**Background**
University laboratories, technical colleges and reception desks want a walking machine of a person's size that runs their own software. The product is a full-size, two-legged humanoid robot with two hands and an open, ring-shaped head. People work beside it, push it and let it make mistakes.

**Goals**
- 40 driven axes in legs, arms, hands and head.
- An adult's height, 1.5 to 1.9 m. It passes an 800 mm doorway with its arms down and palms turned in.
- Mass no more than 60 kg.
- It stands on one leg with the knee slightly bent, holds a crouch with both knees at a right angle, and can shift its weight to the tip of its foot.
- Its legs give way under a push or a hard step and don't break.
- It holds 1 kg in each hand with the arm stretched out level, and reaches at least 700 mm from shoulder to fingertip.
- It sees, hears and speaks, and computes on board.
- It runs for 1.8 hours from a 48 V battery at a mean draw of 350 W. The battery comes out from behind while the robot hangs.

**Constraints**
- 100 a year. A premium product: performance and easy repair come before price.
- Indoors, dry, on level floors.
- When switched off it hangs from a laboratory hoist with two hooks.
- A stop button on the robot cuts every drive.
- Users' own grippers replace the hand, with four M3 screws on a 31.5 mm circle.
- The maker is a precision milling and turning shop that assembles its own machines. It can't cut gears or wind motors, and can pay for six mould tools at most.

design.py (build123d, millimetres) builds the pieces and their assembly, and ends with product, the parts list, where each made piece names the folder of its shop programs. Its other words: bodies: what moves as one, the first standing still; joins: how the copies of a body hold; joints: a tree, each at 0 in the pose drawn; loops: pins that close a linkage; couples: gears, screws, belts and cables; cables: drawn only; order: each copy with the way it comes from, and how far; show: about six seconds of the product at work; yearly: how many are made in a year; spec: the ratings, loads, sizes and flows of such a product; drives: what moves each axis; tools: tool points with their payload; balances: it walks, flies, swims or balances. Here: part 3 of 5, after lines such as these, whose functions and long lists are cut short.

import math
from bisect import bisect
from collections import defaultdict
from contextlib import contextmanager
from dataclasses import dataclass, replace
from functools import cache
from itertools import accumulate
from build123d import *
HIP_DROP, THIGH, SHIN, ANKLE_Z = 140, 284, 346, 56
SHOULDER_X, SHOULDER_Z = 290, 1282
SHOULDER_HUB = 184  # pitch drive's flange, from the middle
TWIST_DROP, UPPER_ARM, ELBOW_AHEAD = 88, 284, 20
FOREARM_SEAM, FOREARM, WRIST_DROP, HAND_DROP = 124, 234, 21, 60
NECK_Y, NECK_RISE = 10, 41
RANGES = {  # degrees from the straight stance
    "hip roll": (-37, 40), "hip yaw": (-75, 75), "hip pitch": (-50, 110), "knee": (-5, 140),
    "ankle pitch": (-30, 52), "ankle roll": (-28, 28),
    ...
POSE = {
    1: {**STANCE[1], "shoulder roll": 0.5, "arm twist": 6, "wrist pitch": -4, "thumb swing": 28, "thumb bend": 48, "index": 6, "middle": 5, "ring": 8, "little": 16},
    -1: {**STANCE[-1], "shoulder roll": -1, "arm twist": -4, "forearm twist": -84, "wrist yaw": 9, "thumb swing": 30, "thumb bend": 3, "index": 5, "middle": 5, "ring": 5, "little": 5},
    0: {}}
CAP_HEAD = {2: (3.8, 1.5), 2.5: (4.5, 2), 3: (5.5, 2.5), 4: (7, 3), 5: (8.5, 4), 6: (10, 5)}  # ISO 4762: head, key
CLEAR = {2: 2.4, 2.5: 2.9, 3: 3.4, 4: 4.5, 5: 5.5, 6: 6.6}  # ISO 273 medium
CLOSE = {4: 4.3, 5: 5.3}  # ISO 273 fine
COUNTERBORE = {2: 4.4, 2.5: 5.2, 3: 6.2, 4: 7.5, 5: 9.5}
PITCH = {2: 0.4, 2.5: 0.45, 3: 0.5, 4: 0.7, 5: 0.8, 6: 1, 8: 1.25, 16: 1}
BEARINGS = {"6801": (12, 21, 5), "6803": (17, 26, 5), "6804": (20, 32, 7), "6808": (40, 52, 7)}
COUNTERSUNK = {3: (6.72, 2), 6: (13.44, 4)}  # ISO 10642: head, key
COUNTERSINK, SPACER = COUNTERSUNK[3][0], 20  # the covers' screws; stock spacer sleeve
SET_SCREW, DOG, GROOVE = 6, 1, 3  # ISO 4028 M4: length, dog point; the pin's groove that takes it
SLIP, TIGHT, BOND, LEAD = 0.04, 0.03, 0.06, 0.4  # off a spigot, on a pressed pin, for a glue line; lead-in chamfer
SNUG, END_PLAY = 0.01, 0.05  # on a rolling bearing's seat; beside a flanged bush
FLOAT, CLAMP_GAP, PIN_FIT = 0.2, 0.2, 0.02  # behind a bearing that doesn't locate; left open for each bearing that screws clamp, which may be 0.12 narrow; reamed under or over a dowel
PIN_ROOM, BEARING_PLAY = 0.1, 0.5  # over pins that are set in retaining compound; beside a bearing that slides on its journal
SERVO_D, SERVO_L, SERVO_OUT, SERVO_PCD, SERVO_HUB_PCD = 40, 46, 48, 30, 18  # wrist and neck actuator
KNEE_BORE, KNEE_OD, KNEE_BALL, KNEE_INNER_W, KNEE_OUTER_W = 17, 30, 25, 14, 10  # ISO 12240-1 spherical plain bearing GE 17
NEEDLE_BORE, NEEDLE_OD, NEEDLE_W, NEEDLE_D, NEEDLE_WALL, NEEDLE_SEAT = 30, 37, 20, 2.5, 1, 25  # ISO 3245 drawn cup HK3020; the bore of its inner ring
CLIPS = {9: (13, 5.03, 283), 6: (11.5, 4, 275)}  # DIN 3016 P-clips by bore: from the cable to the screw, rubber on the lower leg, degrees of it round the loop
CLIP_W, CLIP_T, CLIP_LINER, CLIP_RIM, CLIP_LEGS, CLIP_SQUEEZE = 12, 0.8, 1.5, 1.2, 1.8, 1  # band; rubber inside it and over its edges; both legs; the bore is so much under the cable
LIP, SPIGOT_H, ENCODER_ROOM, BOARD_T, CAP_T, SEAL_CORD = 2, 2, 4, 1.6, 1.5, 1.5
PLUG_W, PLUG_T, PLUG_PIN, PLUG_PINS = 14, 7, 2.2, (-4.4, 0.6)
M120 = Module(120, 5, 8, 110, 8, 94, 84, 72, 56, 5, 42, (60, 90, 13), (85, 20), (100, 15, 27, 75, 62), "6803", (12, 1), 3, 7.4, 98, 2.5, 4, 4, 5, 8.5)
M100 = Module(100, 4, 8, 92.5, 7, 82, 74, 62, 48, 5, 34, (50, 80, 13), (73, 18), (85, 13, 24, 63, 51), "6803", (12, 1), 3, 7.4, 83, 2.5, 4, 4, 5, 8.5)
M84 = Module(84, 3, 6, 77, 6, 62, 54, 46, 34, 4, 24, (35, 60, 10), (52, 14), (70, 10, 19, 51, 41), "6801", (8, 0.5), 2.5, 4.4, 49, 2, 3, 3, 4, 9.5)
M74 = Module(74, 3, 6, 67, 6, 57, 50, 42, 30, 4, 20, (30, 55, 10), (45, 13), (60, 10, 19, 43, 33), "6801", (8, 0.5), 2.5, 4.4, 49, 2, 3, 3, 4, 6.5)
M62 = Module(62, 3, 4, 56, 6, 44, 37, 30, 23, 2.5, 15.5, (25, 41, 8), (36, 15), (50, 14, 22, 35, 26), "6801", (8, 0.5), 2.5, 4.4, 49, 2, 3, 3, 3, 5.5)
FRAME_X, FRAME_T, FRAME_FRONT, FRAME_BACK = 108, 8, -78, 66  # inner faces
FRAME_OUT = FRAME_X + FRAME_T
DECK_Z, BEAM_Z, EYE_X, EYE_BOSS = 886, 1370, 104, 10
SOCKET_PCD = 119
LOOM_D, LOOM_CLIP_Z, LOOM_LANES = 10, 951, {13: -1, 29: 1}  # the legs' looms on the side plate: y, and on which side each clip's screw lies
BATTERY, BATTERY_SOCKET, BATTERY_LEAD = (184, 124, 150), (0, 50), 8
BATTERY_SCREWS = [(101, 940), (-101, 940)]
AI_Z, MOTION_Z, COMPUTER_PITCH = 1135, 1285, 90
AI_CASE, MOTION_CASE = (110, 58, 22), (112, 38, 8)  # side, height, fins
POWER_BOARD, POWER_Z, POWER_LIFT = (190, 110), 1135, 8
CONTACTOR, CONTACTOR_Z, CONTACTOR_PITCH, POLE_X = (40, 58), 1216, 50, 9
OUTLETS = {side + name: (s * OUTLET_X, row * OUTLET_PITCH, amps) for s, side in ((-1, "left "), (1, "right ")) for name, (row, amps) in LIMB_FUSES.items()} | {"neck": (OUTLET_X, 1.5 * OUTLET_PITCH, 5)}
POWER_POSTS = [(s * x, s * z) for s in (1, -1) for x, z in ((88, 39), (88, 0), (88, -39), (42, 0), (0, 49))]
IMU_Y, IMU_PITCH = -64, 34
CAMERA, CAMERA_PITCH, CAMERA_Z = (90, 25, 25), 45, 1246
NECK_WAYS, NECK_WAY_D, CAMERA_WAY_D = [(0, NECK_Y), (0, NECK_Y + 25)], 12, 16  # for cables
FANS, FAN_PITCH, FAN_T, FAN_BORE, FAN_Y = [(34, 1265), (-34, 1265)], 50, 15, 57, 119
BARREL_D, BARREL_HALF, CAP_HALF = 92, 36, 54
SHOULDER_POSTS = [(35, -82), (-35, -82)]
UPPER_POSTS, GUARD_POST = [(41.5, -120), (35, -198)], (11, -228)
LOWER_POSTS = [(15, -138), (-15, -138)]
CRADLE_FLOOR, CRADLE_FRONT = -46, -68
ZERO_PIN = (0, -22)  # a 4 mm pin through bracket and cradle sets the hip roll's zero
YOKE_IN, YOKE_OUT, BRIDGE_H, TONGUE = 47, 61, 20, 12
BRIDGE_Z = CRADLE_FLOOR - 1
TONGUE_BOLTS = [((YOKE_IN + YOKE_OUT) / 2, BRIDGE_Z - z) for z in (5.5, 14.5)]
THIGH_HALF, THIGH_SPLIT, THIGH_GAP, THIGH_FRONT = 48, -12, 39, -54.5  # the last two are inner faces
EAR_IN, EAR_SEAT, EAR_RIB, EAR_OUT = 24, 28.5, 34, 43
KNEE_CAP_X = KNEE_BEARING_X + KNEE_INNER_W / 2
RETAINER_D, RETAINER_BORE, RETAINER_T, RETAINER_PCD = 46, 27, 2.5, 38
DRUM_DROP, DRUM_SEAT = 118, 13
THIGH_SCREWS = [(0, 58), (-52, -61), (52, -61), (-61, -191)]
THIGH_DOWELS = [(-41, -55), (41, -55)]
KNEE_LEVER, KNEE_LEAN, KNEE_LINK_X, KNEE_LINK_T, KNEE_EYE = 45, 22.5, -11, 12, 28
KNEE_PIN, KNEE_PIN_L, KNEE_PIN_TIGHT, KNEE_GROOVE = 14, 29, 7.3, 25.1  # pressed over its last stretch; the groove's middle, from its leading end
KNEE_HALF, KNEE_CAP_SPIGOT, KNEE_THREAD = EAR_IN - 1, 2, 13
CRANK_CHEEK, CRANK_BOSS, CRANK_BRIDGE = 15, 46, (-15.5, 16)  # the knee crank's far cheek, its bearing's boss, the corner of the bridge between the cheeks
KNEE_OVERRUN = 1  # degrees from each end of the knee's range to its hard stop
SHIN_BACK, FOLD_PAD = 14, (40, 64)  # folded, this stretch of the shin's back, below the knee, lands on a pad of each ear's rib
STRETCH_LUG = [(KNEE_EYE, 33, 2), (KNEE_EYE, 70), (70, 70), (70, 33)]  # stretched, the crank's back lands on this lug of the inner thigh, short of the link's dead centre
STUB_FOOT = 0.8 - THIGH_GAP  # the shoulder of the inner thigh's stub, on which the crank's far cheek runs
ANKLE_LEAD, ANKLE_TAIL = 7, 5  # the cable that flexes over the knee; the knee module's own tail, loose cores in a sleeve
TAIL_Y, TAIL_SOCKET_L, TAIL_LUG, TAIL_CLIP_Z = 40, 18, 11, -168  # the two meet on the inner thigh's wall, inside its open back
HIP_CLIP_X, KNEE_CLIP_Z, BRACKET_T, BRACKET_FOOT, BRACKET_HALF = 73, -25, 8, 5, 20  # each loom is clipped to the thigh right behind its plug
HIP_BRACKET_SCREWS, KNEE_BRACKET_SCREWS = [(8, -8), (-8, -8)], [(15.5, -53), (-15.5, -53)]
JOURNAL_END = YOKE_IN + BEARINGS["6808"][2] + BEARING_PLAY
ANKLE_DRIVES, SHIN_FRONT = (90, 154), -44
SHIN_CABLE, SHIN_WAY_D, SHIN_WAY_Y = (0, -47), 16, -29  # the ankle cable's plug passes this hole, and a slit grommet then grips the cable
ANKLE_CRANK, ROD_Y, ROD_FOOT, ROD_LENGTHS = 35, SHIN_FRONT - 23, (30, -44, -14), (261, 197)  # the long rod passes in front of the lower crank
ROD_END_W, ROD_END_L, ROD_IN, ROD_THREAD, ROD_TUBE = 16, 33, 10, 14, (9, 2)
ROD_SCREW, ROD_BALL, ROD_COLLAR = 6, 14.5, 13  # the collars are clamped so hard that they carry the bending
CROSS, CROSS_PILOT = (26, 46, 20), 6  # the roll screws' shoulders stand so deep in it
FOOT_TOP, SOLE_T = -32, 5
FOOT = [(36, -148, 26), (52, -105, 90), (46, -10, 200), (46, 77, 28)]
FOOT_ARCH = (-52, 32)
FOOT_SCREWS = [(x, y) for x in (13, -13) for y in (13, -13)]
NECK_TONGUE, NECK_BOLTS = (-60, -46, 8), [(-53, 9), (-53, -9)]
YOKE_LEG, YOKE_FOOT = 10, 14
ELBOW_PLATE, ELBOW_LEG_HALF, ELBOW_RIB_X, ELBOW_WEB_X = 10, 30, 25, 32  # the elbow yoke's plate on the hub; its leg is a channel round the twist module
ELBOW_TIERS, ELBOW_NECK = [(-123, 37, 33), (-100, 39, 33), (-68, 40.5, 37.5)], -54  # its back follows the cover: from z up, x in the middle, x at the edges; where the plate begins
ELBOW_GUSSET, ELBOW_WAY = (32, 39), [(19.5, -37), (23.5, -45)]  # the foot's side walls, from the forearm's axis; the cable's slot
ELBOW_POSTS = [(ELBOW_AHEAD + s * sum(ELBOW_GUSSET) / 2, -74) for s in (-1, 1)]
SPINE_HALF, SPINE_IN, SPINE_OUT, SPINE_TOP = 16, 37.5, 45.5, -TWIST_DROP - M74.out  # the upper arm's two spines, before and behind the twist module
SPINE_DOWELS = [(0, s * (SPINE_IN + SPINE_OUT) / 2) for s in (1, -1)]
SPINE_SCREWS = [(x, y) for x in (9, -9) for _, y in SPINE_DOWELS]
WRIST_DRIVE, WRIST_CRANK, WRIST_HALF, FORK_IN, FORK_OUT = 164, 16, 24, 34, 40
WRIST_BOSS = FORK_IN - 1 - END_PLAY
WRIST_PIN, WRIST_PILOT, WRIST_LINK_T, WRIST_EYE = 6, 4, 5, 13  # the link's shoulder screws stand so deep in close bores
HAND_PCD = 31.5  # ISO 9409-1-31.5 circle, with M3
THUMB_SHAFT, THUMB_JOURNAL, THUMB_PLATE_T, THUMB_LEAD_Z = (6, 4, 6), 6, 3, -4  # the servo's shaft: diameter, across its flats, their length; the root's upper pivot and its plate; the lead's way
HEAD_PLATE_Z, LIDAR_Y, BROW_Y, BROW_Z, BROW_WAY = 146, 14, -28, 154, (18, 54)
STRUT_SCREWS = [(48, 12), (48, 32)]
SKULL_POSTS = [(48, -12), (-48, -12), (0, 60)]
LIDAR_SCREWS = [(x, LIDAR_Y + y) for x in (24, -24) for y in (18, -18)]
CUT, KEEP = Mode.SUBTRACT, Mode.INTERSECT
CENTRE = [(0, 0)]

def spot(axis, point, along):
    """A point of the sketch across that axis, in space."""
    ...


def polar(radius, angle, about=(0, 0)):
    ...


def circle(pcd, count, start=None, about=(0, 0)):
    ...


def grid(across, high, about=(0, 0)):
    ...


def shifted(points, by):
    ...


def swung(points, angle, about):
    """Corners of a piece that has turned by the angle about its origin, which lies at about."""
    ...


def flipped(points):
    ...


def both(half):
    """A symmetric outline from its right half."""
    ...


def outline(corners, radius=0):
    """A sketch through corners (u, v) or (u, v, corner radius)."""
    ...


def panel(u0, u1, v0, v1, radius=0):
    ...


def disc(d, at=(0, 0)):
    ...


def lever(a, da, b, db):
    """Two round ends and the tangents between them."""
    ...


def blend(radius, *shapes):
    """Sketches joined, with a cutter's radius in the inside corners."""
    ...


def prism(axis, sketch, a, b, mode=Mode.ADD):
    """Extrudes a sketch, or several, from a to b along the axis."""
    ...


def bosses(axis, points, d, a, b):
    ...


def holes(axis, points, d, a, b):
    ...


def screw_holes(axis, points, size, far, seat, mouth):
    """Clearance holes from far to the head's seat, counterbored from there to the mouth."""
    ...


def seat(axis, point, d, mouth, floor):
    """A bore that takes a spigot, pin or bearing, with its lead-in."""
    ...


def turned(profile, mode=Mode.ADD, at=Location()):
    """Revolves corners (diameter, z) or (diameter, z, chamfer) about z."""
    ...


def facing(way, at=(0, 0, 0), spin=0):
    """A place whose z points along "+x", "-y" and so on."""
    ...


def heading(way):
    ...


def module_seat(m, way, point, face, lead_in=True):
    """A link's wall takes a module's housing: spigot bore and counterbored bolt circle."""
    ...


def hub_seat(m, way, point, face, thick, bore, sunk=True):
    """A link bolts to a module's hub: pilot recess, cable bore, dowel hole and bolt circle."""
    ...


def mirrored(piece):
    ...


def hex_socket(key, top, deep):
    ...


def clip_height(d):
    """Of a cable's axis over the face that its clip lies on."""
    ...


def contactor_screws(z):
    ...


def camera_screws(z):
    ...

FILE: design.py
def make_shoulder_socket():
    """Stands on the side plate at z = 0 and holds the shoulder's pitch module."""
    face = SHOULDER_HUB - M100.out - FRAME_OUT
    with BuildPart() as socket:
        turned([(M100.d + 1, -2, LEAD), (M100.d + 6 - M100.slip, -2, LEAD), (M100.d + 6 - M100.slip, 0), (SOCKET_PCD + 9, 0), (SOCKET_PCD + 9, 5, LEAD), (M100.d + 7, 5),
                (M100.d + 7, face + M100.plate, 1), (M100.spigot, face + M100.plate), (M100.spigot, face), (M100.d + 1, face)])
        module_seat(M100, "+z", (0, 0), face)
        holes("z", circle(SOCKET_PCD, 6), CLEAR[4], 0, 5)
    return socket.part


def make_power_board():
    wide, high = POWER_BOARD
    with BuildPart() as board:
        prism("z", panel(-wide / 2, wide / 2, -high / 2, high / 2), 0, BOARD_T)
        holes("z", POWER_POSTS, 3.2, 0, BOARD_T)
        holes("z", [(x + pin, y) for x, y, _ in OUTLETS.values() for pin in PLUG_PINS], PLUG_PIN, 0, BOARD_T)
    return board.part


# ================================================================ bought units of torso and head
def make_battery():
    wide, deep, high = BATTERY
    back, floor = FRAME_BACK + FRAME_T, DECK_Z + FRAME_T
    with BuildPart() as pack:
        prism("y", panel(-wide / 2, wide / 2, floor, floor + high, 8), back - deep, back + 20)
        prism("y", panel(-107, 107, 925, 955, 5), back, back + 4)
        holes("y", BATTERY_SCREWS, CLEAR[5], back, back + 4)
        prism("z", outline(both([(50, back + 20), (50, back + 48, 8)])), 975, 990)  # handle
        prism("z", outline(both([(42, back + 20), (42, back + 41, 4)])), 975, 990, CUT)
        prism("z", outline(shifted(both([(18, -7), (18, 7)]), BATTERY_SOCKET), 3), floor + high, floor + high + 20)  # keyed socket with its plug, 8 mm contacts
    return pack.part


def make_contactor():
    d, high = CONTACTOR
    with BuildPart() as contactor:
        turned([(0, 0), (d, 0), (d, high, 2), (0, high)])
        prism("z", panel(-CONTACTOR_PITCH / 2 - 5, CONTACTOR_PITCH / 2 + 5, -8, 8, 5), 0, 4)
        holes("z", contactor_screws(0), CLEAR[4], 0, 4)
        bosses("z", [(POLE_X, 0), (-POLE_X, 0)], 12, high, high + 19)  # the poles with their lugs, in insulating boots
    return contactor.part


def computer(side, high, fins):
    with BuildPart() as case:
        prism("z", panel(-side / 2, side / 2, -side / 2, side / 2, 6), 0, high)
        prism("z", [panel(x - 3, x + 3, -side, side) for x in range(-40, 41, 10)], high - fins, high, CUT)
        bosses("z", grid(FAN_PITCH, FAN_PITCH), 6, high - fins, high)
        holes("z", grid(FAN_PITCH, FAN_PITCH), 3, high - 7, high)
        holes("z", grid(COMPUTER_PITCH, COMPUTER_PITCH), 3, 0, 8)
    return case.part


def make_ai_computer():
    return computer(*AI_CASE)


def make_motion_computer():
    return computer(*MOTION_CASE)


def make_inertial_unit():
    with BuildPart() as unit:
        prism("z", panel(-21, 21, -11, 11, 2), 0, 4)
        prism("z", panel(-12, 12, -11, 11, 2), 4, 13)
        holes("z", [(s * IMU_PITCH / 2, 0) for s in (1, -1)], CLEAR[3], 0, 4)
    return unit.part


def make_depth_camera():
    wide, deep, high = CAMERA
    with BuildPart() as camera:
        prism("z", lever(((high - wide) / 2, 0), high, ((wide - high) / 2, 0), high), 0, deep)
        holes("z", [(x, 0) for x in (-31, -12, 16, 30)], 8, deep - 4, deep)
        holes("z", camera_screws(0), 3, 0, 8)
    return camera.part


def make_lidar():
    with BuildPart() as lidar:
        with Locations((0, 0, 38)):
            Sphere(22)
        prism("z", panel(-32.5, 32.5, -32.5, 32.5, 9), 0, 32)
        turned([(0, 32), (62, 32), (50, 39), (0, 39)])
        holes("z", shifted(LIDAR_SCREWS, (0, -LIDAR_Y)), 3, 0, 7)
    return lidar.part


def make_speaker():
    with BuildPart() as speaker:
        turned([(0, -2.5), (17, -2.5), (17, 0), (30, 0), (36, 2), (36, 3), (32, 3), (12, 1), (0, 2)])
    return speaker.part

def make_fan():
    with BuildPart() as fan:
        prism("z", panel(-30, 30, -30, 30, 4), 0, FAN_T)
        holes("z", CENTRE, FAN_BORE, 0, FAN_T)
        bosses("z", CENTRE, 29, 0, FAN_T - 1)
        prism("z", [outline([polar(13, a), polar(29, a + 15), polar(29, a + 40), polar(13, a + 30)]) for a in range(0, 357, 51)], 4, 6)  # blades
        holes("z", grid(FAN_PITCH, FAN_PITCH), CLEAR[3], 0, FAN_T)
    return fan.part


def make_stop_button():
    with BuildPart() as button:
        turned([(0, -34), (15, -34), (15, -9.5), (16, -9.5), (16, 0), (20, 0), (20, 5), (13, 5), (13, 13), (30, 15), (30, 27, 3), (0, 27)])
    return button.part


def make_power_button():
    with BuildPart() as button:
        turned([(0, -24), (14, -24), (14, -9.5), (16, -9.5), (16, 0), (19, 0), (19, 2, 1), (12, 2), (12, 3), (0, 3)])
    return button.part


def make_charge_socket():
    with BuildPart() as socket:
        turned([(0, -14), (13, -14), (13, -9.5), (16, -9.5), (16, 0), (19, 0), (19, 2.5), (15.5, 2.5), (15.5, 8), (13.2, 8), (13.2, 0), (0, 0)])
        bosses("z", circle(7.6, 2, 0), 2, 0, 6)
    return socket.part


def make_lifting_eye():
    with BuildPart() as eye:
        turned([(0, -13), (8, -13, 0.75), (8, 0), (20, 0), (20, 2.7), (4.5, 6), (0, 6)])
        with Locations(Location((0, 0, 18), (90, 0, 0))):
            Torus(14, 4)
    return eye.part


# ================================================================ neck
def make_neck_post():
    """On the yaw actuator's flange; the pitch actuator hangs on its upright."""
    face, bore = SERVO_OUT / 2, BEARINGS["6803"][0]
    with BuildPart() as post:
        prism("z", outline([(-15, -15, 14), (face + 6, -15), (face + 6, 15), (-15, 15, 14)]), 0, 5)
        prism("x", blend(8, disc(42, (0, NECK_RISE)), panel(-15, 15, 0, NECK_RISE)), face, face + 6)
        bosses("x", [(0, NECK_RISE)], bore + 2.5, face + 6, face + 7)
        bosses("x", [(0, NECK_RISE)], bore + SNUG, face + 7, face + 12)
        holes("x", [(0, NECK_RISE)], 12, face, face + 12)
        screw_holes("x", circle(SERVO_PCD, 4, about=(0, NECK_RISE)), 3, face, face + 3, face + 6)
        holes("z", circle(SERVO_HUB_PCD, 4), CLEAR[3], 0, 5)
    return post.part


def make_head_plate():
    """Joins the struts and carries lidar, camera and skull."""
    with BuildPart() as plate:
        prism("z", outline(both([(56, BROW_Y, 4), (56, 42, 12), (16, 68, 12)])), HEAD_PLATE_Z, HEAD_PLATE_Z + 3)
        prism("z", panel(-32, 32, BROW_Y, BROW_Y + 4), HEAD_PLATE_Z, HEAD_PLATE_Z + 13)
        holes("y", camera_screws(BROW_Z), CLEAR[3], BROW_Y, BROW_Y + 4)
        holes("z", STRUT_SCREWS + flipped(STRUT_SCREWS) + SKULL_POSTS + LIDAR_SCREWS, CLEAR[3], HEAD_PLATE_Z, HEAD_PLATE_Z + 3)
        holes("z", [BROW_WAY], NECK_WAY_D, HEAD_PLATE_Z, HEAD_PLATE_Z + 3)
    return plate.part


# ================================================================ legs
def make_hip_cradle():
    """Rolls between the roll module's hub and the front bracket; the yaw module stands in it.
    With the leg off it can be turned on its side, and the module slides out."""
    back, floor = FRAME_BACK - 1, CRADLE_FLOOR + M100.plate
    bore, _, width = BEARINGS["6804"]
    with BuildPart() as cradle:
        prism("z", outline(both([(22, CRADLE_FRONT), (54, -40, 20), (54, back)])), CRADLE_FLOOR, 22)
        prism("y", blend(5.5, disc(M120.hub), panel(-54, 54, CRADLE_FLOOR, 22)), back - 8, back)
        prism("z", outline(both([(20, -58, 11), (51, -34, 20), (51, back - 8, 11)])), floor, 50, CUT)
        bosses("y", CENTRE, bore + 3, CRADLE_FRONT, FRAME_FRONT + FRAME_T)
        bosses("y", CENTRE, bore + SNUG, FRAME_FRONT + FRAME_T, FRAME_FRONT + FRAME_T - width)
        holes("y", [ZERO_PIN], 4.1, CRADLE_FRONT, CRADLE_FRONT + 6)
        module_seat(M100, "-z", (0, 0), floor)
        hub_seat(M120, "-y", (0, 0), back, 8, 24, sunk=False)
        holes("y", [p for p in M120.outputs if p[1] < 20], 7, CRADLE_FRONT, -30)  # for the driver
    return cradle.part


def make_yoke_bridge():
    low = BRIDGE_Z - BRIDGE_H
    with BuildPart() as bridge:
        prism("z", outline(both([(22, -39, 20), (YOKE_IN - 3, -24, 7), (YOKE_OUT, -24), (YOKE_OUT, 24), (YOKE_IN - 3, 24, 7), (22, 39, 20)])), low, BRIDGE_Z)
        prism("y", outline(both([(YOKE_IN - 2, low - 5), (YOKE_IN - 2, low), (0, low + 13, 70)])), -50, 50, CUT)
        prism("z", [panel(s * (YOKE_IN - END_PLAY), s * 70, -TONGUE, TONGUE) for s in (1, -1)], low, BRIDGE_Z, CUT)
        hub_seat(M100, "-z", (0, 0), BRIDGE_Z, BRIDGE_H, 20)
        bolts = TONGUE_BOLTS + flipped(TONGUE_BOLTS)
        screw_holes("y", bolts, 4, -TONGUE, -20, -24)
        holes("y", bolts, 4, TONGUE, 24)
    return bridge.part


def yoke_cheek(s):
    """About the hip's pitch axis; its tongue is bolted into the bridge."""
    top, shoulder, tongue = HIP_DROP + BRIDGE_Z, HIP_DROP + BRIDGE_Z - BRIDGE_H, TONGUE - SLIP / 2
    prism("x", lever((0, 0), 78, (0, shoulder), 46), s * YOKE_IN, s * YOKE_OUT)
    prism("x", outline(both([(50, -50), (50, shoulder), (tongue, shoulder), (tongue, top - 1.5), (tongue - 1, top - 0.5)])), -70, 70, KEEP)
    prism("y", outline([(s * YOKE_IN, top - 1.5), (s * (YOKE_IN + 2), top + 0.5), (s * YOKE_IN, top + 0.5)]), -TONGUE, TONGUE, CUT)  # lead-in
    prism("x", outline(both([(20, 42), (14, shoulder - 7)]), 5.5), s * (YOKE_IN + 6), s * YOKE_OUT, CUT)
    holes("y", [(s * x, z + HIP_DROP) for x, z in TONGUE_BOLTS], CLOSE[4], -TONGUE, TONGUE)


def make_inner_cheek():
    with BuildPart() as cheek:
        yoke_cheek(-1)
        hub_seat(M100, "-x", (0, 0), -YOKE_IN, YOKE_OUT - YOKE_IN, 40)
    return cheek.part


def make_outer_cheek():
    _, outside, width = BEARINGS["6808"]
    with BuildPart() as cheek:
        yoke_cheek(1)
        seat("x", (0, 0), outside - SNUG, YOKE_IN, YOKE_IN + width)
        holes("x", CENTRE, outside - 4, YOKE_IN, YOKE_OUT)
    return cheek.part


def thigh_half(s):
    """A hollow half, from the split outward: drum for the pitch module, box for the knee's crank, ear for the knee."""
    drum, knee = (0, -DRUM_DROP), (0, -THIGH)
    upper = [(13, 64, 10), (54, 23, 52), (54, -20, 45), (42, -43, 8.5), (66, -52, 19)]
    prism("x", outline([*upper, (66, -138, 60), (21, -THIGH - 27, 26), (-21, -THIGH - 27, 26), (-66, -204, 60), (-66, -114, 100), (-58, -49, 11),
                        *flipped(upper[:-1])[::-1]]), THIGH_SPLIT, s * THIGH_HALF)
    prism("x", panel(-70, 70, -48, 70), s * (YOKE_IN - 1), s * 60, CUT)
    prism("x", panel(-70, 70, 55, 70), s * 22, s * 60, CUT)  # leaves a lug for the top screw
    prism("y", outline([(s * THIGH_HALF, -186), (s * EAR_OUT, -250), (s * EAR_OUT, -320), (s * 60, -320), (s * 60, -186)]), -80, 80, CUT)
    room = outline([(THIGH_FRONT, -124), (THIGH_FRONT, -207), (-80, -207), (-80, -330), (80, -330), (80, -124)])
    with BuildSketch(mode=Mode.PRIVATE) as crank_room:
        add(blend(7, disc(122, drum), room))
        if s < 0:
            add(outline(swung(STRETCH_LUG, KNEE_LEAN + RANGES["knee"][0] - KNEE_OVERRUN, drum)), mode=CUT)
            fillet([v for v in crank_room.vertices() if v.Y > KNEE_EYE - DRUM_DROP and math.dist((v.X, v.Y), drum) > M120.d / 2], 5.5)
    prism("x", crank_room.sketch, THIGH_SPLIT, min(s * THIGH_GAP, DRUM_SEAT - M120.plate), CUT)
    with BuildSketch(mode=Mode.PRIVATE) as below_drum:
        add(room)
        add(disc(M120.d + 6, drum), mode=CUT)
        fillet([v for v in below_drum.vertices() if math.dist((v.X, v.Y), drum) < M120.d / 2 + 4], 6.5)
    prism("x", below_drum.sketch, THIGH_SPLIT, s * THIGH_GAP, CUT)
    near, far = FOLD_PAD
    stop = outline(swung([(SHIN_BACK, -near), (SHIN_BACK, -far, 2), (KNEE_LEVER, -far)], RANGES["knee"][1] + KNEE_OVERRUN, knee))
    prism("x", blend(6.2, lever(knee, 50, (0, 72 - THIGH), 28), stop), s * EAR_RIB, s * THIGH_GAP)  # rib in the bearing's plane
    bosses("x", [knee], 50, s * EAR_IN, s * EAR_RIB)
    recess = EAR_OUT - RETAINER_T - CLAMP_GAP
    holes("x", [knee], RETAINER_D + 0.4, s * recess, s * THIGH_HALF)
    seat("x", knee, KNEE_OD - SNUG, s * recess, s * EAR_SEAT)
    holes("x", [knee], RETAINER_BORE, s * EAR_IN, s * EAR_OUT)
    holes("x", circle(RETAINER_PCD, 4, about=knee), 3, s * (recess - 7.5), s * recess)
    holes("x", [(27, -53), (-27, -53)], 13, THIGH_SPLIT, s * (THIGH_GAP - 1))  # lightening
    holes("x", THIGH_DOWELS, 4 - s * PIN_FIT, THIGH_SPLIT, THIGH_SPLIT + s * 7)


@cache
def make_left_outer_thigh():
    drum = (0, -DRUM_DROP)
    bore = BEARINGS["6808"][0]
    with BuildPart() as half:
        thigh_half(1)
        holes("x", [drum], M120.d + 1, DRUM_SEAT, THIGH_HALF)
        module_seat(M120, "-x", drum, DRUM_SEAT)
        holes("x", CENTRE, M100.d + 2, THIGH_SPLIT, YOKE_IN - 5)
        bosses("x", CENTRE, bore + 3, YOKE_IN - 1, YOKE_IN - BEARING_PLAY)
        bosses("x", CENTRE, bore - SNUG, YOKE_IN - BEARING_PLAY, JOURNAL_END)  # the bearing slides here, so the cheeks take the bridge's width
        prism("x", lever((-2.5, M100.plug_y - 0.5), 13, (2.5, M100.plug_y - 0.5), 13), 0, YOKE_OUT, CUT)  # for the pitch module's plug
        holes("x", HIP_BRACKET_SCREWS, 4, 0, JOURNAL_END)
        holes("x", KNEE_BRACKET_SCREWS, 4, THIGH_HALF - 10, THIGH_HALF)
        holes("x", THIGH_SCREWS, 5, THIGH_SPLIT, THIGH_SPLIT + 14)
    return half.part


def tail_screws():
    """Through the inner thigh's wall: for the socket on the knee module's tail, and for the clip behind its plug."""
    return (TAIL_Y - TAIL_LUG, -DRUM_DROP), (TAIL_Y - CLIPS[ANKLE_LEAD - CLIP_SQUEEZE][0], TAIL_CLIP_Z)


@cache
def make_left_inner_thigh():
    face, drum = M100.out - YOKE_IN, [(0, -DRUM_DROP)]
    with BuildPart() as half:
        thigh_half(-1)
        holes("x", CENTRE, M100.d + 2, THIGH_SPLIT, face)
        module_seat(M100, "-x", (0, 0), face)
        bosses("x", drum, NEEDLE_BORE - 1, -THIGH_GAP, STUB_FOOT)
        bosses("x", drum, NEEDLE_SEAT - SLIP, STUB_FOOT, STUB_FOOT + NEEDLE_W)  # the inner ring is set on it in retaining compound
        for size, point in zip((3, 5), tail_screws()):
            screw_holes("x", [point], size, -THIGH_GAP, -THIGH_GAP - 4, -THIGH_HALF)
        truss = [outline([polar(20, a + 30, (0, -DRUM_DROP)), polar(58, a + 4, (0, -DRUM_DROP)), polar(58, a + 56, (0, -DRUM_DROP))], 5.5) for a in range(0, 360, 60)]
        prism("x", truss, -THIGH_GAP - 2, -THIGH_HALF, CUT)
        screw_holes("x", THIGH_SCREWS, 5, THIGH_SPLIT, THIGH_SPLIT - 10, -THIGH_HALF)
        prism("x", [lever((y, z), 10.5, (y - 20, z) if y else (y, z + 20), 10.5) for y, z in THIGH_SCREWS if y <= 0], THIGH_SPLIT - 10, -THIGH_HALF, CUT)  # the top and front screws lie in open slots
    return half.part


def make_right_outer_thigh():
    return mirrored(make_left_outer_thigh())


def make_right_inner_thigh():
    return mirrored(make_left_inner_thigh())


@cache
def make_left_knee_crank():
    """On the knee module's hub at z = 0: a fork round the link's eye, bridged on the side that the link never reaches.
    Its far cheek comes back to the axis and holds a needle bearing, so the link pulls between two bearings."""
    face, half, r = DRUM_SEAT - M120.out, KNEE_LINK_T / 2 + FLOAT, KNEE_EYE / 2
    middle, end, (x, y) = face - KNEE_LINK_X, face - STUB_FOOT, CRANK_BRIDGE
    top, tip = middle + half + CRANK_CHEEK, [(r, KNEE_LEVER + r + 1, r - 0.5), (-2 * r, KNEE_LEVER + r - 4, 10)]
    with BuildPart() as crank:
        prism("z", blend(6.5, disc(M120.hub), outline([*tip, (-2 * r, 0), (r, 0)])), 0, middle - half)
        prism("z", outline([*tip, (-2 * r, 12, 10), polar(CRANK_BOSS / 2, 195), polar(CRANK_BOSS / 2, 20), (r, 32, 10)]), 0, top)
        bosses("z", CENTRE, CRANK_BOSS, middle, end)
        prism("z", outline([(x, 70), (x, y), (-50, y), (-50, -50), (50, -50), (50, 70)]), middle - half, middle + half, CUT)
        hub_seat(M120, "+z", (0, 0), 0, middle - half, 40, sunk=False)
        holes("z", M120.outputs, COUNTERBORE[5], 3.5, top)
        seat("z", (0, 0), NEEDLE_OD - TIGHT, end, middle + half)
        seat("z", (0, KNEE_LEVER), KNEE_PIN, top, 0)
        holes("x", [(KNEE_LEVER, KNEE_GROOVE)], 4, 0, r)
    return crank.part


def make_right_knee_crank():
    return mirrored(make_left_knee_crank())


def clip_holes(along):
    """For a loom's clip: one serves on the left leg, the other on the right."""
    return [(along, s * CLIPS[LOOM_D - CLIP_SQUEEZE][0]) for s in (1, -1)]


def make_hip_loom_bracket():
    """On the end of the thigh's journal; its shelf runs under the pitch module's plug and carries the loom's clip."""
    top, end = M100.plug_y - clip_height(LOOM_D), HIP_CLIP_X + CLIP_W / 2
    with BuildPart() as bracket:
        prism("x", outline(both([(10, -14, 4), (BRACKET_HALF, top - BRACKET_T), (BRACKET_HALF, top)])), JOURNAL_END, JOURNAL_END + BRACKET_FOOT)
        prism("x", panel(-BRACKET_HALF, BRACKET_HALF, top - BRACKET_T, top), JOURNAL_END, end)
        holes("x", HIP_BRACKET_SCREWS, CLEAR[4], JOURNAL_END, end)
        holes("z", clip_holes(HIP_CLIP_X), 5, top - BRACKET_T, top)
    return bracket.part


def make_knee_loom_bracket():
    """Reaches from the thigh's side over the knee's drum; its upright stands beside the plug and carries the loom's clip."""
    face, low = DRUM_SEAT - M120.z_lying - clip_height(LOOM_D), M120.d / 2 + 0.5 - DRUM_DROP
    under, top, neck = KNEE_CLIP_Z - CLIP_W / 2, KNEE_CLIP_Z + CLIP_W / 2, PLUG_W / 2
    with BuildPart() as bracket:
        prism("x", panel(-BRACKET_HALF, BRACKET_HALF, low, low + BRACKET_T + 1, 2), THIGH_HALF, THIGH_HALF + BRACKET_FOOT)
        prism("x", panel(-neck, neck, low, low + BRACKET_T + 1), THIGH_HALF, face)
        prism("x", outline(both([(neck, low), (neck, under - 10, 8.5), (BRACKET_HALF, under, 4), (BRACKET_HALF, top, 4)])), face - BRACKET_T, face)
        holes("x", KNEE_BRACKET_SCREWS, CLEAR[4], THIGH_HALF, face)
        holes("x", [(y, z) for z, y in clip_holes(KNEE_CLIP_Z)], 5, face - BRACKET_T, face)
    return bracket.part


def make_knee_link():
    ends, half = [(0, 0), (0, DRUM_DROP - THIGH)], KNEE_LINK_T / 2
    y, z = polar(KNEE_LEVER, KNEE_LEAN + RANGES["knee"][1] + KNEE_OVERRUN - 90, ends[1])  # the knee's axle at the stop
    with BuildPart() as link:
        prism("x", blend(12, panel(-7, 7, ends[1][1], 0), *[disc(KNEE_EYE, p) for p in ends]), -half, half)
        holes("x", [(y - KNEE_BORE / 2 - 0.5 + 40, z)], 80, -half, half)
        for p in ends:
            seat("x", p, KNEE_PIN + 2, half, -half)
    return link.part


def dog_groove(d, z):
    """Corners of the groove in which a set screw's dog holds a pin."""
    return [(d, z - GROOVE / 2), (round(d) - 2 * DOG, z - GROOVE / 2), (round(d) - 2 * DOG, z + GROOVE / 2), (d, z + GROOVE / 2)]


def make_knee_link_pin():
    running, tight, step = KNEE_PIN - SLIP, KNEE_PIN + TIGHT, KNEE_PIN_L - KNEE_PIN_TIGHT
    with BuildPart() as pin:
        turned([(0, 0), (running, 0, 0.6), (running, step - 0.5), (tight, step), *dog_groove(tight, KNEE_GROOVE), (tight, KNEE_PIN_L, LEAD), (0, KNEE_PIN_L)])
    return pin.part


def make_knee_axle():
    """Runs through both bearings and the shin, a little short, so that its caps clamp them."""
    d, half = KNEE_BORE - SNUG, KNEE_CAP_X - KNEE_CAP_SPIGOT - CLAMP_GAP
    with BuildPart() as axle:
        turned([(0, -half), (d, -half, 0.6), (d, half, 0.6), (0, half)])
        for s in (1, -1):
            holes("z", CENTRE, 6 - PITCH[6], s * (half - KNEE_THREAD - 3), s * half)
            holes("z", CENTRE, 6, s * (half - KNEE_THREAD), s * half)
    return axle.part


def make_knee_spacer():
    """Between the shin and a bearing's inner ring."""
    bore, rim, long = KNEE_BORE + 0.1, RETAINER_BORE - 0.6, KNEE_CAP_X - KNEE_INNER_W - KNEE_HALF
    with BuildPart() as spacer:
        turned([(bore, 0, LEAD), (rim, 0), (rim, long), (bore, long, LEAD)])
    return spacer.part


def make_knee_retainer():
    """Flush with the ear at z = 0; its spigot clamps the bearing's outer ring."""
    spigot, end = KNEE_OD - 2 * SLIP, EAR_SEAT + KNEE_OUTER_W - EAR_OUT
    with BuildPart() as retainer:
        turned([(RETAINER_BORE, end), (spigot, end, LEAD), (spigot, -RETAINER_T), (RETAINER_D, -RETAINER_T), (RETAINER_D, 0, LEAD), (RETAINER_BORE, 0, LEAD)])
        with Locations(*circle(RETAINER_PCD, 4)):
            CounterSinkHole(CLEAR[3] / 2, COUNTERSINK / 2, counter_sink_angle=90)
    return retainer.part


def make_knee_cap():
    """Bears on the bearing's inner ring at z = 0 and closes the retainer's bore."""
    spigot, rim, head, top = KNEE_BORE - SLIP, RETAINER_BORE - 0.6, COUNTERSUNK[6][0], EAR_OUT - KNEE_CAP_X
    with BuildPart() as cap:
        turned([(CLEAR[6], -KNEE_CAP_SPIGOT), (spigot, -KNEE_CAP_SPIGOT, LEAD), (spigot, 0), (rim, 0), (rim, top, LEAD),
                (head, top), (CLEAR[6], top - (head - CLEAR[6]) / 2)])
    return cap.part


def knee_lever():
    return polar(KNEE_LEVER, 90 + KNEE_LEAN)


@cache
def make_left_shin():
    upper, lower = [(0, -drop) for drop in ANKLE_DRIVES]
    face, fork, slot = SHIN_FRONT + M62.plate, CROSS[0] / 2 + END_PLAY + 1, KNEE_LINK_T / 2 + 0.5
    (y, z), horn, r = knee_lever(), KNEE_PIN_L - KNEE_HALF, KNEE_EYE / 2
    with BuildPart() as shin:
        prism("x", outline([(y - r, z + r, r - 0.5), (y - r, z - r, 20), (-25, 8, 20), (-25, -28, 20), (SHIN_FRONT, -50, 20), (SHIN_FRONT, -192, 60), (-14, -320, 60), (-14, -SHIN - 14, 13.5),
                            (SHIN_BACK, -SHIN - 14, 13.5), (SHIN_BACK, -40, 60), (22, -20, 20), (22, 12, 20), (y + 8, z + r, r - 0.5)]), -37, 37)
        prism("y", outline(both([(22, -380), (22, -295, 100), (35, -175, 100), (37, -105, 100), (37, -52, 15), (KNEE_HALF, -34, 9), (KNEE_HALF, 60)])), -50, 50, KEEP)
        prism("y", [panel(KNEE_LINK_X - slot, KNEE_LINK_X + slot, -26, 70, 5.2), panel(horn, 50, 20, 80, 8.5), panel(-fork, fork, -400, 38 - SHIN, 6.5)], -50, 50, CUT)
        prism("y", lever(upper, M62.d + 2, lower, M62.d + 2), face, 50, CUT)
        prism("y", outline(both([(31.5, -85), (31.5, -52, 10), (20, -38, 10)])), SHIN_WAY_Y + FRAME_T, 50, CUT)
        prism("y", outline(both([(26, -218), (28.5, -191)]), 8.5), -33, 50, CUT)
        prism("y", outline(both([(24, -250), (29.5, -190)]), 8.5), -26, 50, CUT)
        prism("y", outline(both([(18, -302), (23.5, -254)]), 8.5), -14, 50, CUT)
        for p in (upper, lower):
            module_seat(M62, "-y", p, face)
        holes("y", [SHIN_CABLE], SHIN_WAY_D, -50, 50)
        holes("y", [SHIN_CABLE], SHIN_WAY_D + 4, -50, SHIN_WAY_Y)
        seat("x", (0, 0), KNEE_BORE, KNEE_HALF, -KNEE_HALF)
        seat("x", (y, z), KNEE_PIN, horn, -KNEE_HALF)
        holes("y", [(KNEE_GROOVE - KNEE_HALF, z)], 4, y - r, y)
        for s in (1, -1):
            seat("x", (0, -SHIN), 12, s * 22, s * fork)
    return shin.part


def make_right_shin():
    return mirrored(make_left_shin())


def make_ankle_crank():
    """On an ankle module's hub at z = 0."""
    pin, high = (0, ANKLE_CRANK), SHIN_FRONT - 1 - ROD_Y - ROD_END_W / 2
    with BuildPart() as crank:
        prism("z", blend(3.3, disc(33), lever((0, 0), 24, pin, 16), *[disc(10.5, p) for p in M62.outputs], disc(9, M62.clock[0])), 0, 7)  # a petal round each screw
        bosses("z", [pin], ROD_COLLAR, 7, high)
        hub_seat(M62, "+z", (0, 0), 0, 7, 14)
        holes("z", [pin], ROD_SCREW, 0, high)
    return crank.part


def ankle_rod(centres):
    half, (d, wall) = centres / 2 - ROD_END_L + ROD_IN, ROD_TUBE
    with BuildPart() as rod:
        bosses("z", CENTRE, d, -half, half)
        holes("z", CENTRE, d - 2 * wall, -half, half)
        for s in (1, -1):
            holes("z", CENTRE, ROD_SCREW, s * (half - ROD_THREAD), s * half)
    return rod.part


def make_long_ankle_rod():
    return ankle_rod(ROD_LENGTHS[0])


def make_short_ankle_rod():
    return ankle_rod(ROD_LENGTHS[1])


def make_ankle_cross():
    wide, long, high = CROSS
    with BuildPart() as cross:
        prism("x", panel(-long / 2, long / 2, -high / 2, high / 2, 2), -wide / 2, wide / 2)
        seat("x", (0, 0), 10, wide / 2, -wide / 2)
        holes("y", CENTRE, 6, -long / 2, long / 2)
        for s in (1, -1):
            seat("y", (0, 0), 8, s * long / 2, s * (long / 2 - CROSS_PILOT))
        holes("z", CENTRE, 4, -high / 2, 0)
    return cross.part


def make_ankle_pin():
    with BuildPart() as pin:
        turned([(0, -22), (10 - SLIP, -22, 0.6), *dog_groove(10 - SLIP, 0), (10 - SLIP, 22, 0.6), (0, 22)])
    return pin.part


def make_set_screw():
    with BuildPart() as screw:
        turned([(0, -SET_SCREW), (2.5, -SET_SCREW), (2.5, DOG + 0.2 - SET_SCREW), (4, DOG + 0.7 - SET_SCREW), (4, 0), (0, 0)])
        hex_socket(2, 0, 2)
    return screw.part


def make_ankle_bracket():
    """Two lugs for the roll axis, and a cross bar in front for the rods."""
    x, y, z = ROD_FOOT
    half, lug, base = x - ROD_END_W / 2, CROSS[1] / 2 + END_PLAY + 1, FOOT_TOP + 7
    with BuildPart() as bracket:
        prism("x", outline([(y - 7, FOOT_TOP), (y - 7, z + 7, 6.5), (-lug, z + 7), (-lug, base), (lug + 8.5, base), (lug + 8.5, FOOT_TOP)]), -half, half)
        for s in (1, -1):
            prism("y", outline(both([(10, base), (10, 10, 9.5)])), s * lug, s * (lug + 8.5))
            holes("y", CENTRE, 10, s * lug, s * (lug + 8.5))
            holes("x", [(y, z)], ROD_SCREW, s * (half - 13), s * half)
        holes("z", FOOT_SCREWS, 5, FOOT_TOP, base)
    return bracket.part


def make_foot():
    low, (front, back) = SOLE_T - ANKLE_Z, FOOT_ARCH
    fan = [outline([polar(44, a - 5, (0, -18)), polar(r, a - 6, (0, -18)), polar(r, a + 6, (0, -18)), polar(44, a + 5, (0, -18))], 3.2) for a, r in ((240, 78), (255, 116), (270, 124), (285, 116), (300, 78))]
    with BuildPart() as foot:
        prism("z", outline(both(FOOT)), low, FOOT_TOP)
        prism("x", outline([(-150, low), (-150, low + 7), (-62, FOOT_TOP, 60), (42, FOOT_TOP, 30), (80, low + 9), (80, low),
                            (back, low), (back - 10, low + 7, 12), (front + 14, low + 7, 12), (front, low)]), -60, 60, KEEP)
        prism("z", fan + [panel(s * 4, s * 34, 42, 66, 8) for s in (1, -1)], low + 3.5, 0, CUT)
        prism("z", [panel(s * 26, s * 40, a, b, 5.5) for s in (1, -1) for a, b in ((-46, -12), (-6, 28))], low, 0, CUT)
        screw_holes("z", FOOT_SCREWS, 5, FOOT_TOP, FOOT_TOP - 5, low)
    return foot.part


def sole(y0, y1):
    with BuildPart() as pad:
        prism("z", outline(both(FOOT)), 0, SOLE_T)
        prism("z", panel(-60, 60, y0, y1), 0, SOLE_T, KEEP)
    return pad.part


def make_toe_sole():
    return sole(-160, FOOT_ARCH[0])


def make_heel_sole():
    return sole(FOOT_ARCH[1], 90)


# ================================================================ arms, under the covers
def make_shoulder_neck():
    """On the pitch module's hub at z = 0; its flats carry the torque into the barrel."""
    reach = SHOULDER_X - SHOULDER_HUB
    root, end, half = NECK_TONGUE
    with BuildPart() as neck:
        turned([(0, 0), (M100.hub, 0, LEAD), (M100.hub, 8, 1), (42, 8), (36, 11), (36, reach + end, 1), (0, reach + end)])
        hub_seat(M100, "+z", (0, 0), 0, 8, 26)
        holes("z", CENTRE, 26, 0, 38)
        prism("z", [panel(s * (half - SLIP / 2), s * 30, -30, 30) for s in (1, -1)], reach + root, reach, CUT)
        holes("x", [(z, reach + x) for x, z in NECK_BOLTS], CLOSE[5], -20, 20)
    return neck.part


def barrel(m, way, point):
    """The drum that holds a module, open at the back."""
    axis, s = way[1], int(way[0] + "1")
    holes(axis, [point], BARREL_D - 6, s * (BARREL_HALF - m.plate), -s * BARREL_HALF)
    module_seat(m, way, point, s * (BARREL_HALF - m.plate))


@cache
def make_left_shoulder_barrel():
    root, end, half = NECK_TONGUE
    with BuildPart() as drum:
        prism("y", blend(10.5, disc(BARREL_D), panel(root, 0, -19, 19, 2)), -BARREL_HALF, BARREL_HALF)
        barrel(M84, "-y", (0, 0))
        prism("z", panel(root, end, -half, half), -40, 40, CUT)
        screw_holes("y", NECK_BOLTS, 5, -half, -20, -BARREL_HALF)
        holes("y", NECK_BOLTS, 5, half, 22)
        holes("y", NECK_BOLTS, COUNTERBORE[5], 22, BARREL_HALF)
        prism("y", panel(root, 0, -15, 15), BARREL_HALF - 7, BARREL_HALF, CUT)  # the cable's way
    return drum.part


def make_right_shoulder_barrel():
    return mirrored(make_left_shoulder_barrel())


def make_shoulder_yoke():
    """Its leg hangs on the roll module's hub, and a gusset leads it into the foot that carries the arm."""
    hub, low, top = -BARREL_HALF - 1, -TWIST_DROP, YOKE_FOOT - TWIST_DROP
    front, ear = hub - YOKE_LEG, SHOULDER_POSTS[0][0] + 4
    with BuildPart() as yoke:
        prism("y", outline(both([(16, low), (16, top + 11, 20), (23, -48, 50), (32, 29, 28)])), front, 0)
        prism("x", outline([(front + 2, low), (front, top + 8), (front, 30), (hub, 30), (hub, -47, 12), (-20, top, 9), (0, top), (0, low)]), -40, 40, KEEP)
        prism("z", blend(4.3, disc(M74.hub + 2), panel(-ear, ear, -4, 4), panel(-16, 16, -30, 0)), low, top)
        hub_seat(M84, "-y", (0, 0), hub, YOKE_LEG, 26)
        hub_seat(M74, "+z", (0, 0), low, YOKE_FOOT + 6, 14)
        prism("y", lever((0, 0), 6.5, (0, -30), 6.5), front, front + 4, CUT)  # the cable's groove, and its way under the barrel
        prism("y", lever((0, -30), 6.5, (0, -57), 6.5), front, -20, CUT)
        holes("y", SHOULDER_POSTS, CLEAR[3], -4, 4)
    return yoke.part


def make_twist_plate():
    """Carries the twist module and closes the upper arm's frame."""
    top = SPINE_TOP + M74.plate
    with BuildPart() as plate:
        prism("z", blend(6.5, disc(M74.d + 3), panel(-SPINE_HALF, SPINE_HALF, -SPINE_OUT - 1, SPINE_OUT + 1, 5)), SPINE_TOP, top)
        module_seat(M74, "+z", (0, 0), SPINE_TOP)
        screw_holes("z", SPINE_SCREWS, 4, SPINE_TOP, top - 4, top)
        holes("z", SPINE_DOWELS, 4 + PIN_FIT, SPINE_TOP, top)
    return plate.part


@cache
def make_left_upper_arm_frame():
    elbow, top, crest = (-ELBOW_AHEAD, -UPPER_ARM), SPINE_TOP, BARREL_D / 2 + 0.5 - UPPER_ARM
    spines = outline([(-SPINE_OUT, top), (SPINE_OUT, top), (SPINE_OUT, -185, 60), (18, -275), (-30, -250), (-32, -210, 60), (-41, -163, 30), (-SPINE_OUT, -146, 30)])
    window = outline([(-SPINE_IN, 0), (SPINE_IN, 0), (SPINE_IN, -178, 30), (16, -222, 9), (-23, -222, 9), (-26, -202, 30), (-SPINE_IN + 3, -163, 9), (-SPINE_IN, -156, 9)])
    with BuildPart() as frame:
        prism("x", blend(8.5, spines, disc(BARREL_D, elbow)), -BARREL_HALF, BARREL_HALF)
        prism("x", window, -BARREL_HALF, BARREL_HALF, CUT)
        for s in (1, -1):
            prism("x", outline([(-60, 0), (-60, -270), (-ELBOW_AHEAD, -270), (-ELBOW_AHEAD, crest - 0.6), (2, crest, 20), (32, -276), (60, -276), (60, 0)]), s * SPINE_HALF, s * BARREL_HALF, CUT)
            holes("x", UPPER_POSTS + [GUARD_POST], 3, s * (SPINE_HALF - 10), s * SPINE_HALF)
        bosses("x", [elbow], BARREL_D, -BARREL_HALF, BARREL_HALF)
        barrel(M74, "+x", elbow)
        prism("x", panel(-ELBOW_AHEAD - 9, 9 - ELBOW_AHEAD, -UPPER_ARM, crest), -BARREL_HALF, 7 - BARREL_HALF, CUT)  # the cable's way
        holes("z", SPINE_SCREWS, 4, top - 12, top)
        holes("z", SPINE_DOWELS, 4 - PIN_FIT, top - 6, top)
    return frame.part


def make_right_upper_arm_frame():
    return mirrored(make_left_upper_arm_frame())

@cache
def make_left_elbow_yoke():
    """A thick plate on the elbow's hub, a ribbed leg that wraps the twist module, and a foot with a gusset on each side."""
    hub, low, axis, half, (inner, outer) = BARREL_HALF + 1, 1 - FOREARM_SEAM, (0, ELBOW_AHEAD), ELBOW_LEG_HALF, ELBOW_GUSSET
    floor, back, lug = low + M62.plate, hub + ELBOW_PLATE, ELBOW_POSTS[0][1] + 4
    front, rear = ELBOW_AHEAD - half, ELBOW_AHEAD + half
    plate = outline([(front, ELBOW_NECK), (rear, ELBOW_NECK), (rear, -48), (18, 28, 27), (-28, 28, 27), (-28, -10, 20), (front, -40, 8.5)])
    with BuildPart() as yoke:
        prism("z", outline(shifted([(-34, -outer, 29), (20, -outer), (33, -half), (33, half), (20, outer), (-34, outer, 29)], axis)), low, lug)
        prism("y", [panel(-40, -4, floor, 0), outline([(4, 0), (4, floor + 2, 4.5), (40, floor + 42), (40, 0)])], -40, 70, CUT)  # leaves the gussets and the covers' posts
        for z, x, edge in ELBOW_TIERS:
            prism("z", outline(shifted([(ELBOW_RIB_X, -half), (edge, -half), (x, -17, 10), (x, 17, 10), (edge, half), (ELBOW_RIB_X, half)], axis)), z, ELBOW_NECK)
        prism("x", plate, ELBOW_RIB_X, ELBOW_TIERS[-1][1])
        holes("x", CENTRE, BARREL_D + 3, 0, hub)
        prism("x", plate & lever((0, 0), 90, (18, -33), 41), hub, back - 3)
        prism("x", plate & lever((0, 0), 78, (17, -35), 30), hub, back)
        prism("x", panel(ELBOW_AHEAD - inner, ELBOW_AHEAD + inner, floor, 0, 6.2), -4, ELBOW_RIB_X, CUT)
        prism("x", outline(shifted(both([(25.5, floor, 6.2), (25.5, floor + 9, 6.2), (19.5, floor + 19, 10), (19.5, -20)]), (ELBOW_AHEAD, 0))), 0, ELBOW_WEB_X, CUT)
        prism("z", panel(-40, ELBOW_RIB_X - 6, ELBOW_AHEAD - inner, ELBOW_AHEAD + inner, 8.5), floor, lug, CUT)
        hub_seat(M74, "+x", (0, 0), hub, ELBOW_PLATE, 20)
        prism("x", lever((0, 0), 8.5, ELBOW_WAY[0], 8.5), back - 2.5, back, CUT)  # the cable's groove and way
        prism("x", lever(ELBOW_WAY[0], 12, ELBOW_WAY[1], 12), 30, back, CUT)
        module_seat(M62, "-z", axis, floor, lead_in=False)
        holes("x", ELBOW_POSTS, CLEAR[3], -4, 4)
    return yoke.part


def make_right_elbow_yoke():
    return mirrored(make_left_elbow_yoke())


def make_forearm_fork():
    top, drive = -FOREARM_SEAM, (0, -WRIST_DRIVE)
    with BuildPart() as fork:
        prism("x", outline(both([(13, -FOREARM - 13, 12), (21, -WRIST_DRIVE - 16, 40), (21, top)])), -FORK_OUT, FORK_OUT)
        prism("y", panel(-FORK_IN, FORK_IN, -300, top - 7, 6.5), -30, 30, CUT)
        hub_seat(M62, "-z", (0, 0), top, 7, 13, sunk=False)
        screw_holes("x", circle(SERVO_PCD, 4, about=drive), 3, FORK_IN, FORK_IN + 3, FORK_OUT)
        holes("x", [drive], 16, -FORK_OUT, FORK_OUT)
        for s in (1, -1):
            holes("x", [(0, -FOREARM)], 8, s * FORK_IN, s * FORK_OUT)
            holes("x", [(0, -FOREARM)], 14, s * (FORK_OUT - 2), s * FORK_OUT)
        holes("x", LOWER_POSTS, 3, -FORK_OUT, FORK_OUT)
    return fork.part


def make_wrist_crank():
    """On the wrist actuator's flange at z = 0."""
    high = FORK_IN - SERVO_OUT + WRIST_HALF
    with BuildPart() as crank:
        prism("z", lever((0, 0), 28, (0, WRIST_CRANK), WRIST_EYE), 0, high)
        screw_holes("z", circle(SERVO_HUB_PCD, 4), 3, 0, 5, high)
        holes("z", [(0, WRIST_CRANK)], 4, 0, high)
        seat("z", (0, WRIST_CRANK), WRIST_PIN, high, high - WRIST_PILOT)
    return crank.part


def make_wrist_link():
    ends, half = [(0, 0), (0, WRIST_DRIVE - FOREARM)], WRIST_LINK_T / 2
    with BuildPart() as link:
        prism("x", blend(8, panel(-4.5, 4.5, ends[1][1], 0), *[disc(WRIST_EYE, p) for p in ends]), -half, half)
        for p in ends:
            seat("x", p, WRIST_PIN + 2, half, -half)
    return link.part


def make_wrist_block():
    """Pitches in the fork; the yaw actuator lies in it."""
    axis, floor = (0, -WRIST_DROP), 4 - WRIST_HALF
    with BuildPart() as block:
        prism("y", outline(both([(WRIST_HALF, -WRIST_DROP - WRIST_HALF, 23), (WRIST_HALF, 6)])), -WRIST_HALF, 21)
        bosses("x", CENTRE, 11, -WRIST_BOSS, WRIST_BOSS)
        holes("y", [axis], SERVO_D + 0.5, floor, WRIST_HALF)
        holes("y", [axis], 16, -WRIST_HALF, floor)
        holes("y", circle(SERVO_PCD, 4, about=axis), CLEAR[3], -WRIST_HALF, floor)
        for s in (1, -1):
            holes("x", CENTRE, 5, s * 20, s * FORK_IN)
            holes("x", [(-WRIST_CRANK, 0)], 4, s * (WRIST_HALF - WRIST_PILOT - 8), s * WRIST_HALF)
            seat("x", (-WRIST_CRANK, 0), WRIST_PIN, s * WRIST_HALF, s * (WRIST_HALF - WRIST_PILOT))
    return block.part


def make_hand_bracket():
    face, foot = 4 - WRIST_HALF + SERVO_OUT, THUMB_PLATE_T - HAND_DROP
    with BuildPart() as bracket:
        prism("z", outline(both([(24, -24, 23), (24, 10, 14), (14, face - 4, 8.5), (14, face + 5)])), foot, -36)
        prism("y", outline(both([(14, -36), (14, 14, 13.5)])), face, face + 5)
        holes("y", circle(SERVO_HUB_PCD, 4), CLEAR[3], face, face + 5)
        screw_holes("z", circle(HAND_PCD, 4), 3, foot, foot + 4, -36)
        holes("z", CENTRE, 20, foot, -36)
    return bracket.part


# ================================================================ places, joints and order of assembly
PLACES, BODIES = defaultdict(list), {"torso": []}
JOINTS, JOINS, LOOPS, COUPLES, DRIVES, CABLES, TOOLS = [], [], [], [], [], [], []
BENCHES = [[]]  # the order of assembly, and the groups that are being built aside
SIDES = {1: "left ", -1: "right ", 0: ""}


def numbers(v):
    return [round(c, 12) for c in v]


class Link:
    """A frame on one body. On the right side, everything that is set in it is mirrored."""

    def __init__(self, name, frame=Location(), side=0):
        self.name, self.frame, self.side = name, frame, side

    def at(self, place):
        return Link(self.name, self.frame * place, self.side)

    def point(self, p=(0, 0, 0)):
        x, y, z = (self.frame * Pos(*p)).position
        return Vector(x * (self.side or 1), y, z)

    def way(self, way):
        return self.point(heading(way).normalized()) - self.point()

    def place(self):
        return Plane(self.point(), self.way("+x") * (self.side or 1), self.way("+z")).location

    def unmirrored(self):
        return Link(self.name, self.place())

    def shared(self):
        """A piece that is alike in front and behind serves the right side turned round."""
        return Rot(0, 0, 180 * (self.side < 0))

    def handed(self, piece):
        return (SIDES[self.side] + piece).capitalize()

    def joint(self, name, kind, at, axis, span):
        name = SIDES[self.side] + name
        turning = self.way(axis) * ((self.side or 1) if kind != "slide" else 1)
        JOINTS.append({"name": name, "type": kind, "on": self.name, "moves": name, "at": numbers(self.point(at)), "axis": numbers(turning), **({"range": span} if span else {})})
        BODIES[name] = []
        return name

    def hinge(self, name, at, axis, angle=None):
        angle = POSE[self.side].get(name, 0) if angle is None else angle
        span = [end - angle for end in RANGES[name]] if name in RANGES else None
        return Link(self.joint(name, "hinge", at, axis, span), self.frame * Location(at, tuple(heading(axis)), angle), self.side)

    def loop(self, other, at, axis, **more):
        LOOPS.append({"between": [self.name, other.name], "at": numbers(self.point(at)), "axis": numbers(self.way(axis)), **more})

    def copy(self, piece, at=Location()):
        PLACES[piece].append(self.at(at).place())
        BODIES[self.name].append(name := f"{piece}-{len(PLACES[piece])}")
        return name

    def step(self, copies, way=None, travel=30):
        moves = {"path": [numbers(self.point(p) - self.point()) for p in way]} if isinstance(way, list) else {"from": numbers(self.way(way)), "travel": travel} if way else {}
        BENCHES[-1].append({"put": copies, **moves})
        return copies

    def put(self, piece, way=None, travel=30, at=Location()):
        return self.step([self.copy(piece, at)], way, travel)[0]

    def fit(self, piece, way, points, along, travel=30, path=None):
        """Copies whose z points the way that they come from."""
        return self.step([self.copy(piece, facing(way, spot(way[1], p, along))) for p in points], path or way, travel)

    def screws(self, d, length, way, points, along, path=None):
        return self.fit(f"Screw M{d}x{length}" if d in CAP_HEAD else f"Tapping screw {d}x{length}", way, points, along, length + 2, path)

    @contextmanager
    def aside(self, name, way, travel=60):
        """What is put within is built on the bench, and then comes as one."""
        BENCHES.append([])
        yield
        name, steps = SIDES[self.side] + name, BENCHES.pop()
        BENCHES[0].append({"group": name, "steps": steps})
        self.step(["@" + name], way, travel)


def join(how, a, *others):
    JOINS.extend([other, a, how] for other in others)


def ball_bearing(size, housing, shaft, way, travel=20):
    """Both links are set to the bearing's own frame. Gives the outer and the inner ring."""
    return housing.step([housing.copy(f"Bearing {size} outer ring"), shaft.copy(f"Bearing {size} inner ring")], way, travel)


def drive(joint, by, rated, peak, speed, **more):
    DRIVES.append({"joint": joint, "by": by, "rated": rated, "peak": peak, "speed": speed, "brake": False, **more})


def wolfrom(sun, planet, step, fixed, output):
    """The ratio of a planetary set with stepped planets, a fixed ring and an output ring."""
    return round((1 + fixed / sun) / (1 - fixed * step / (output * planet)), 2)
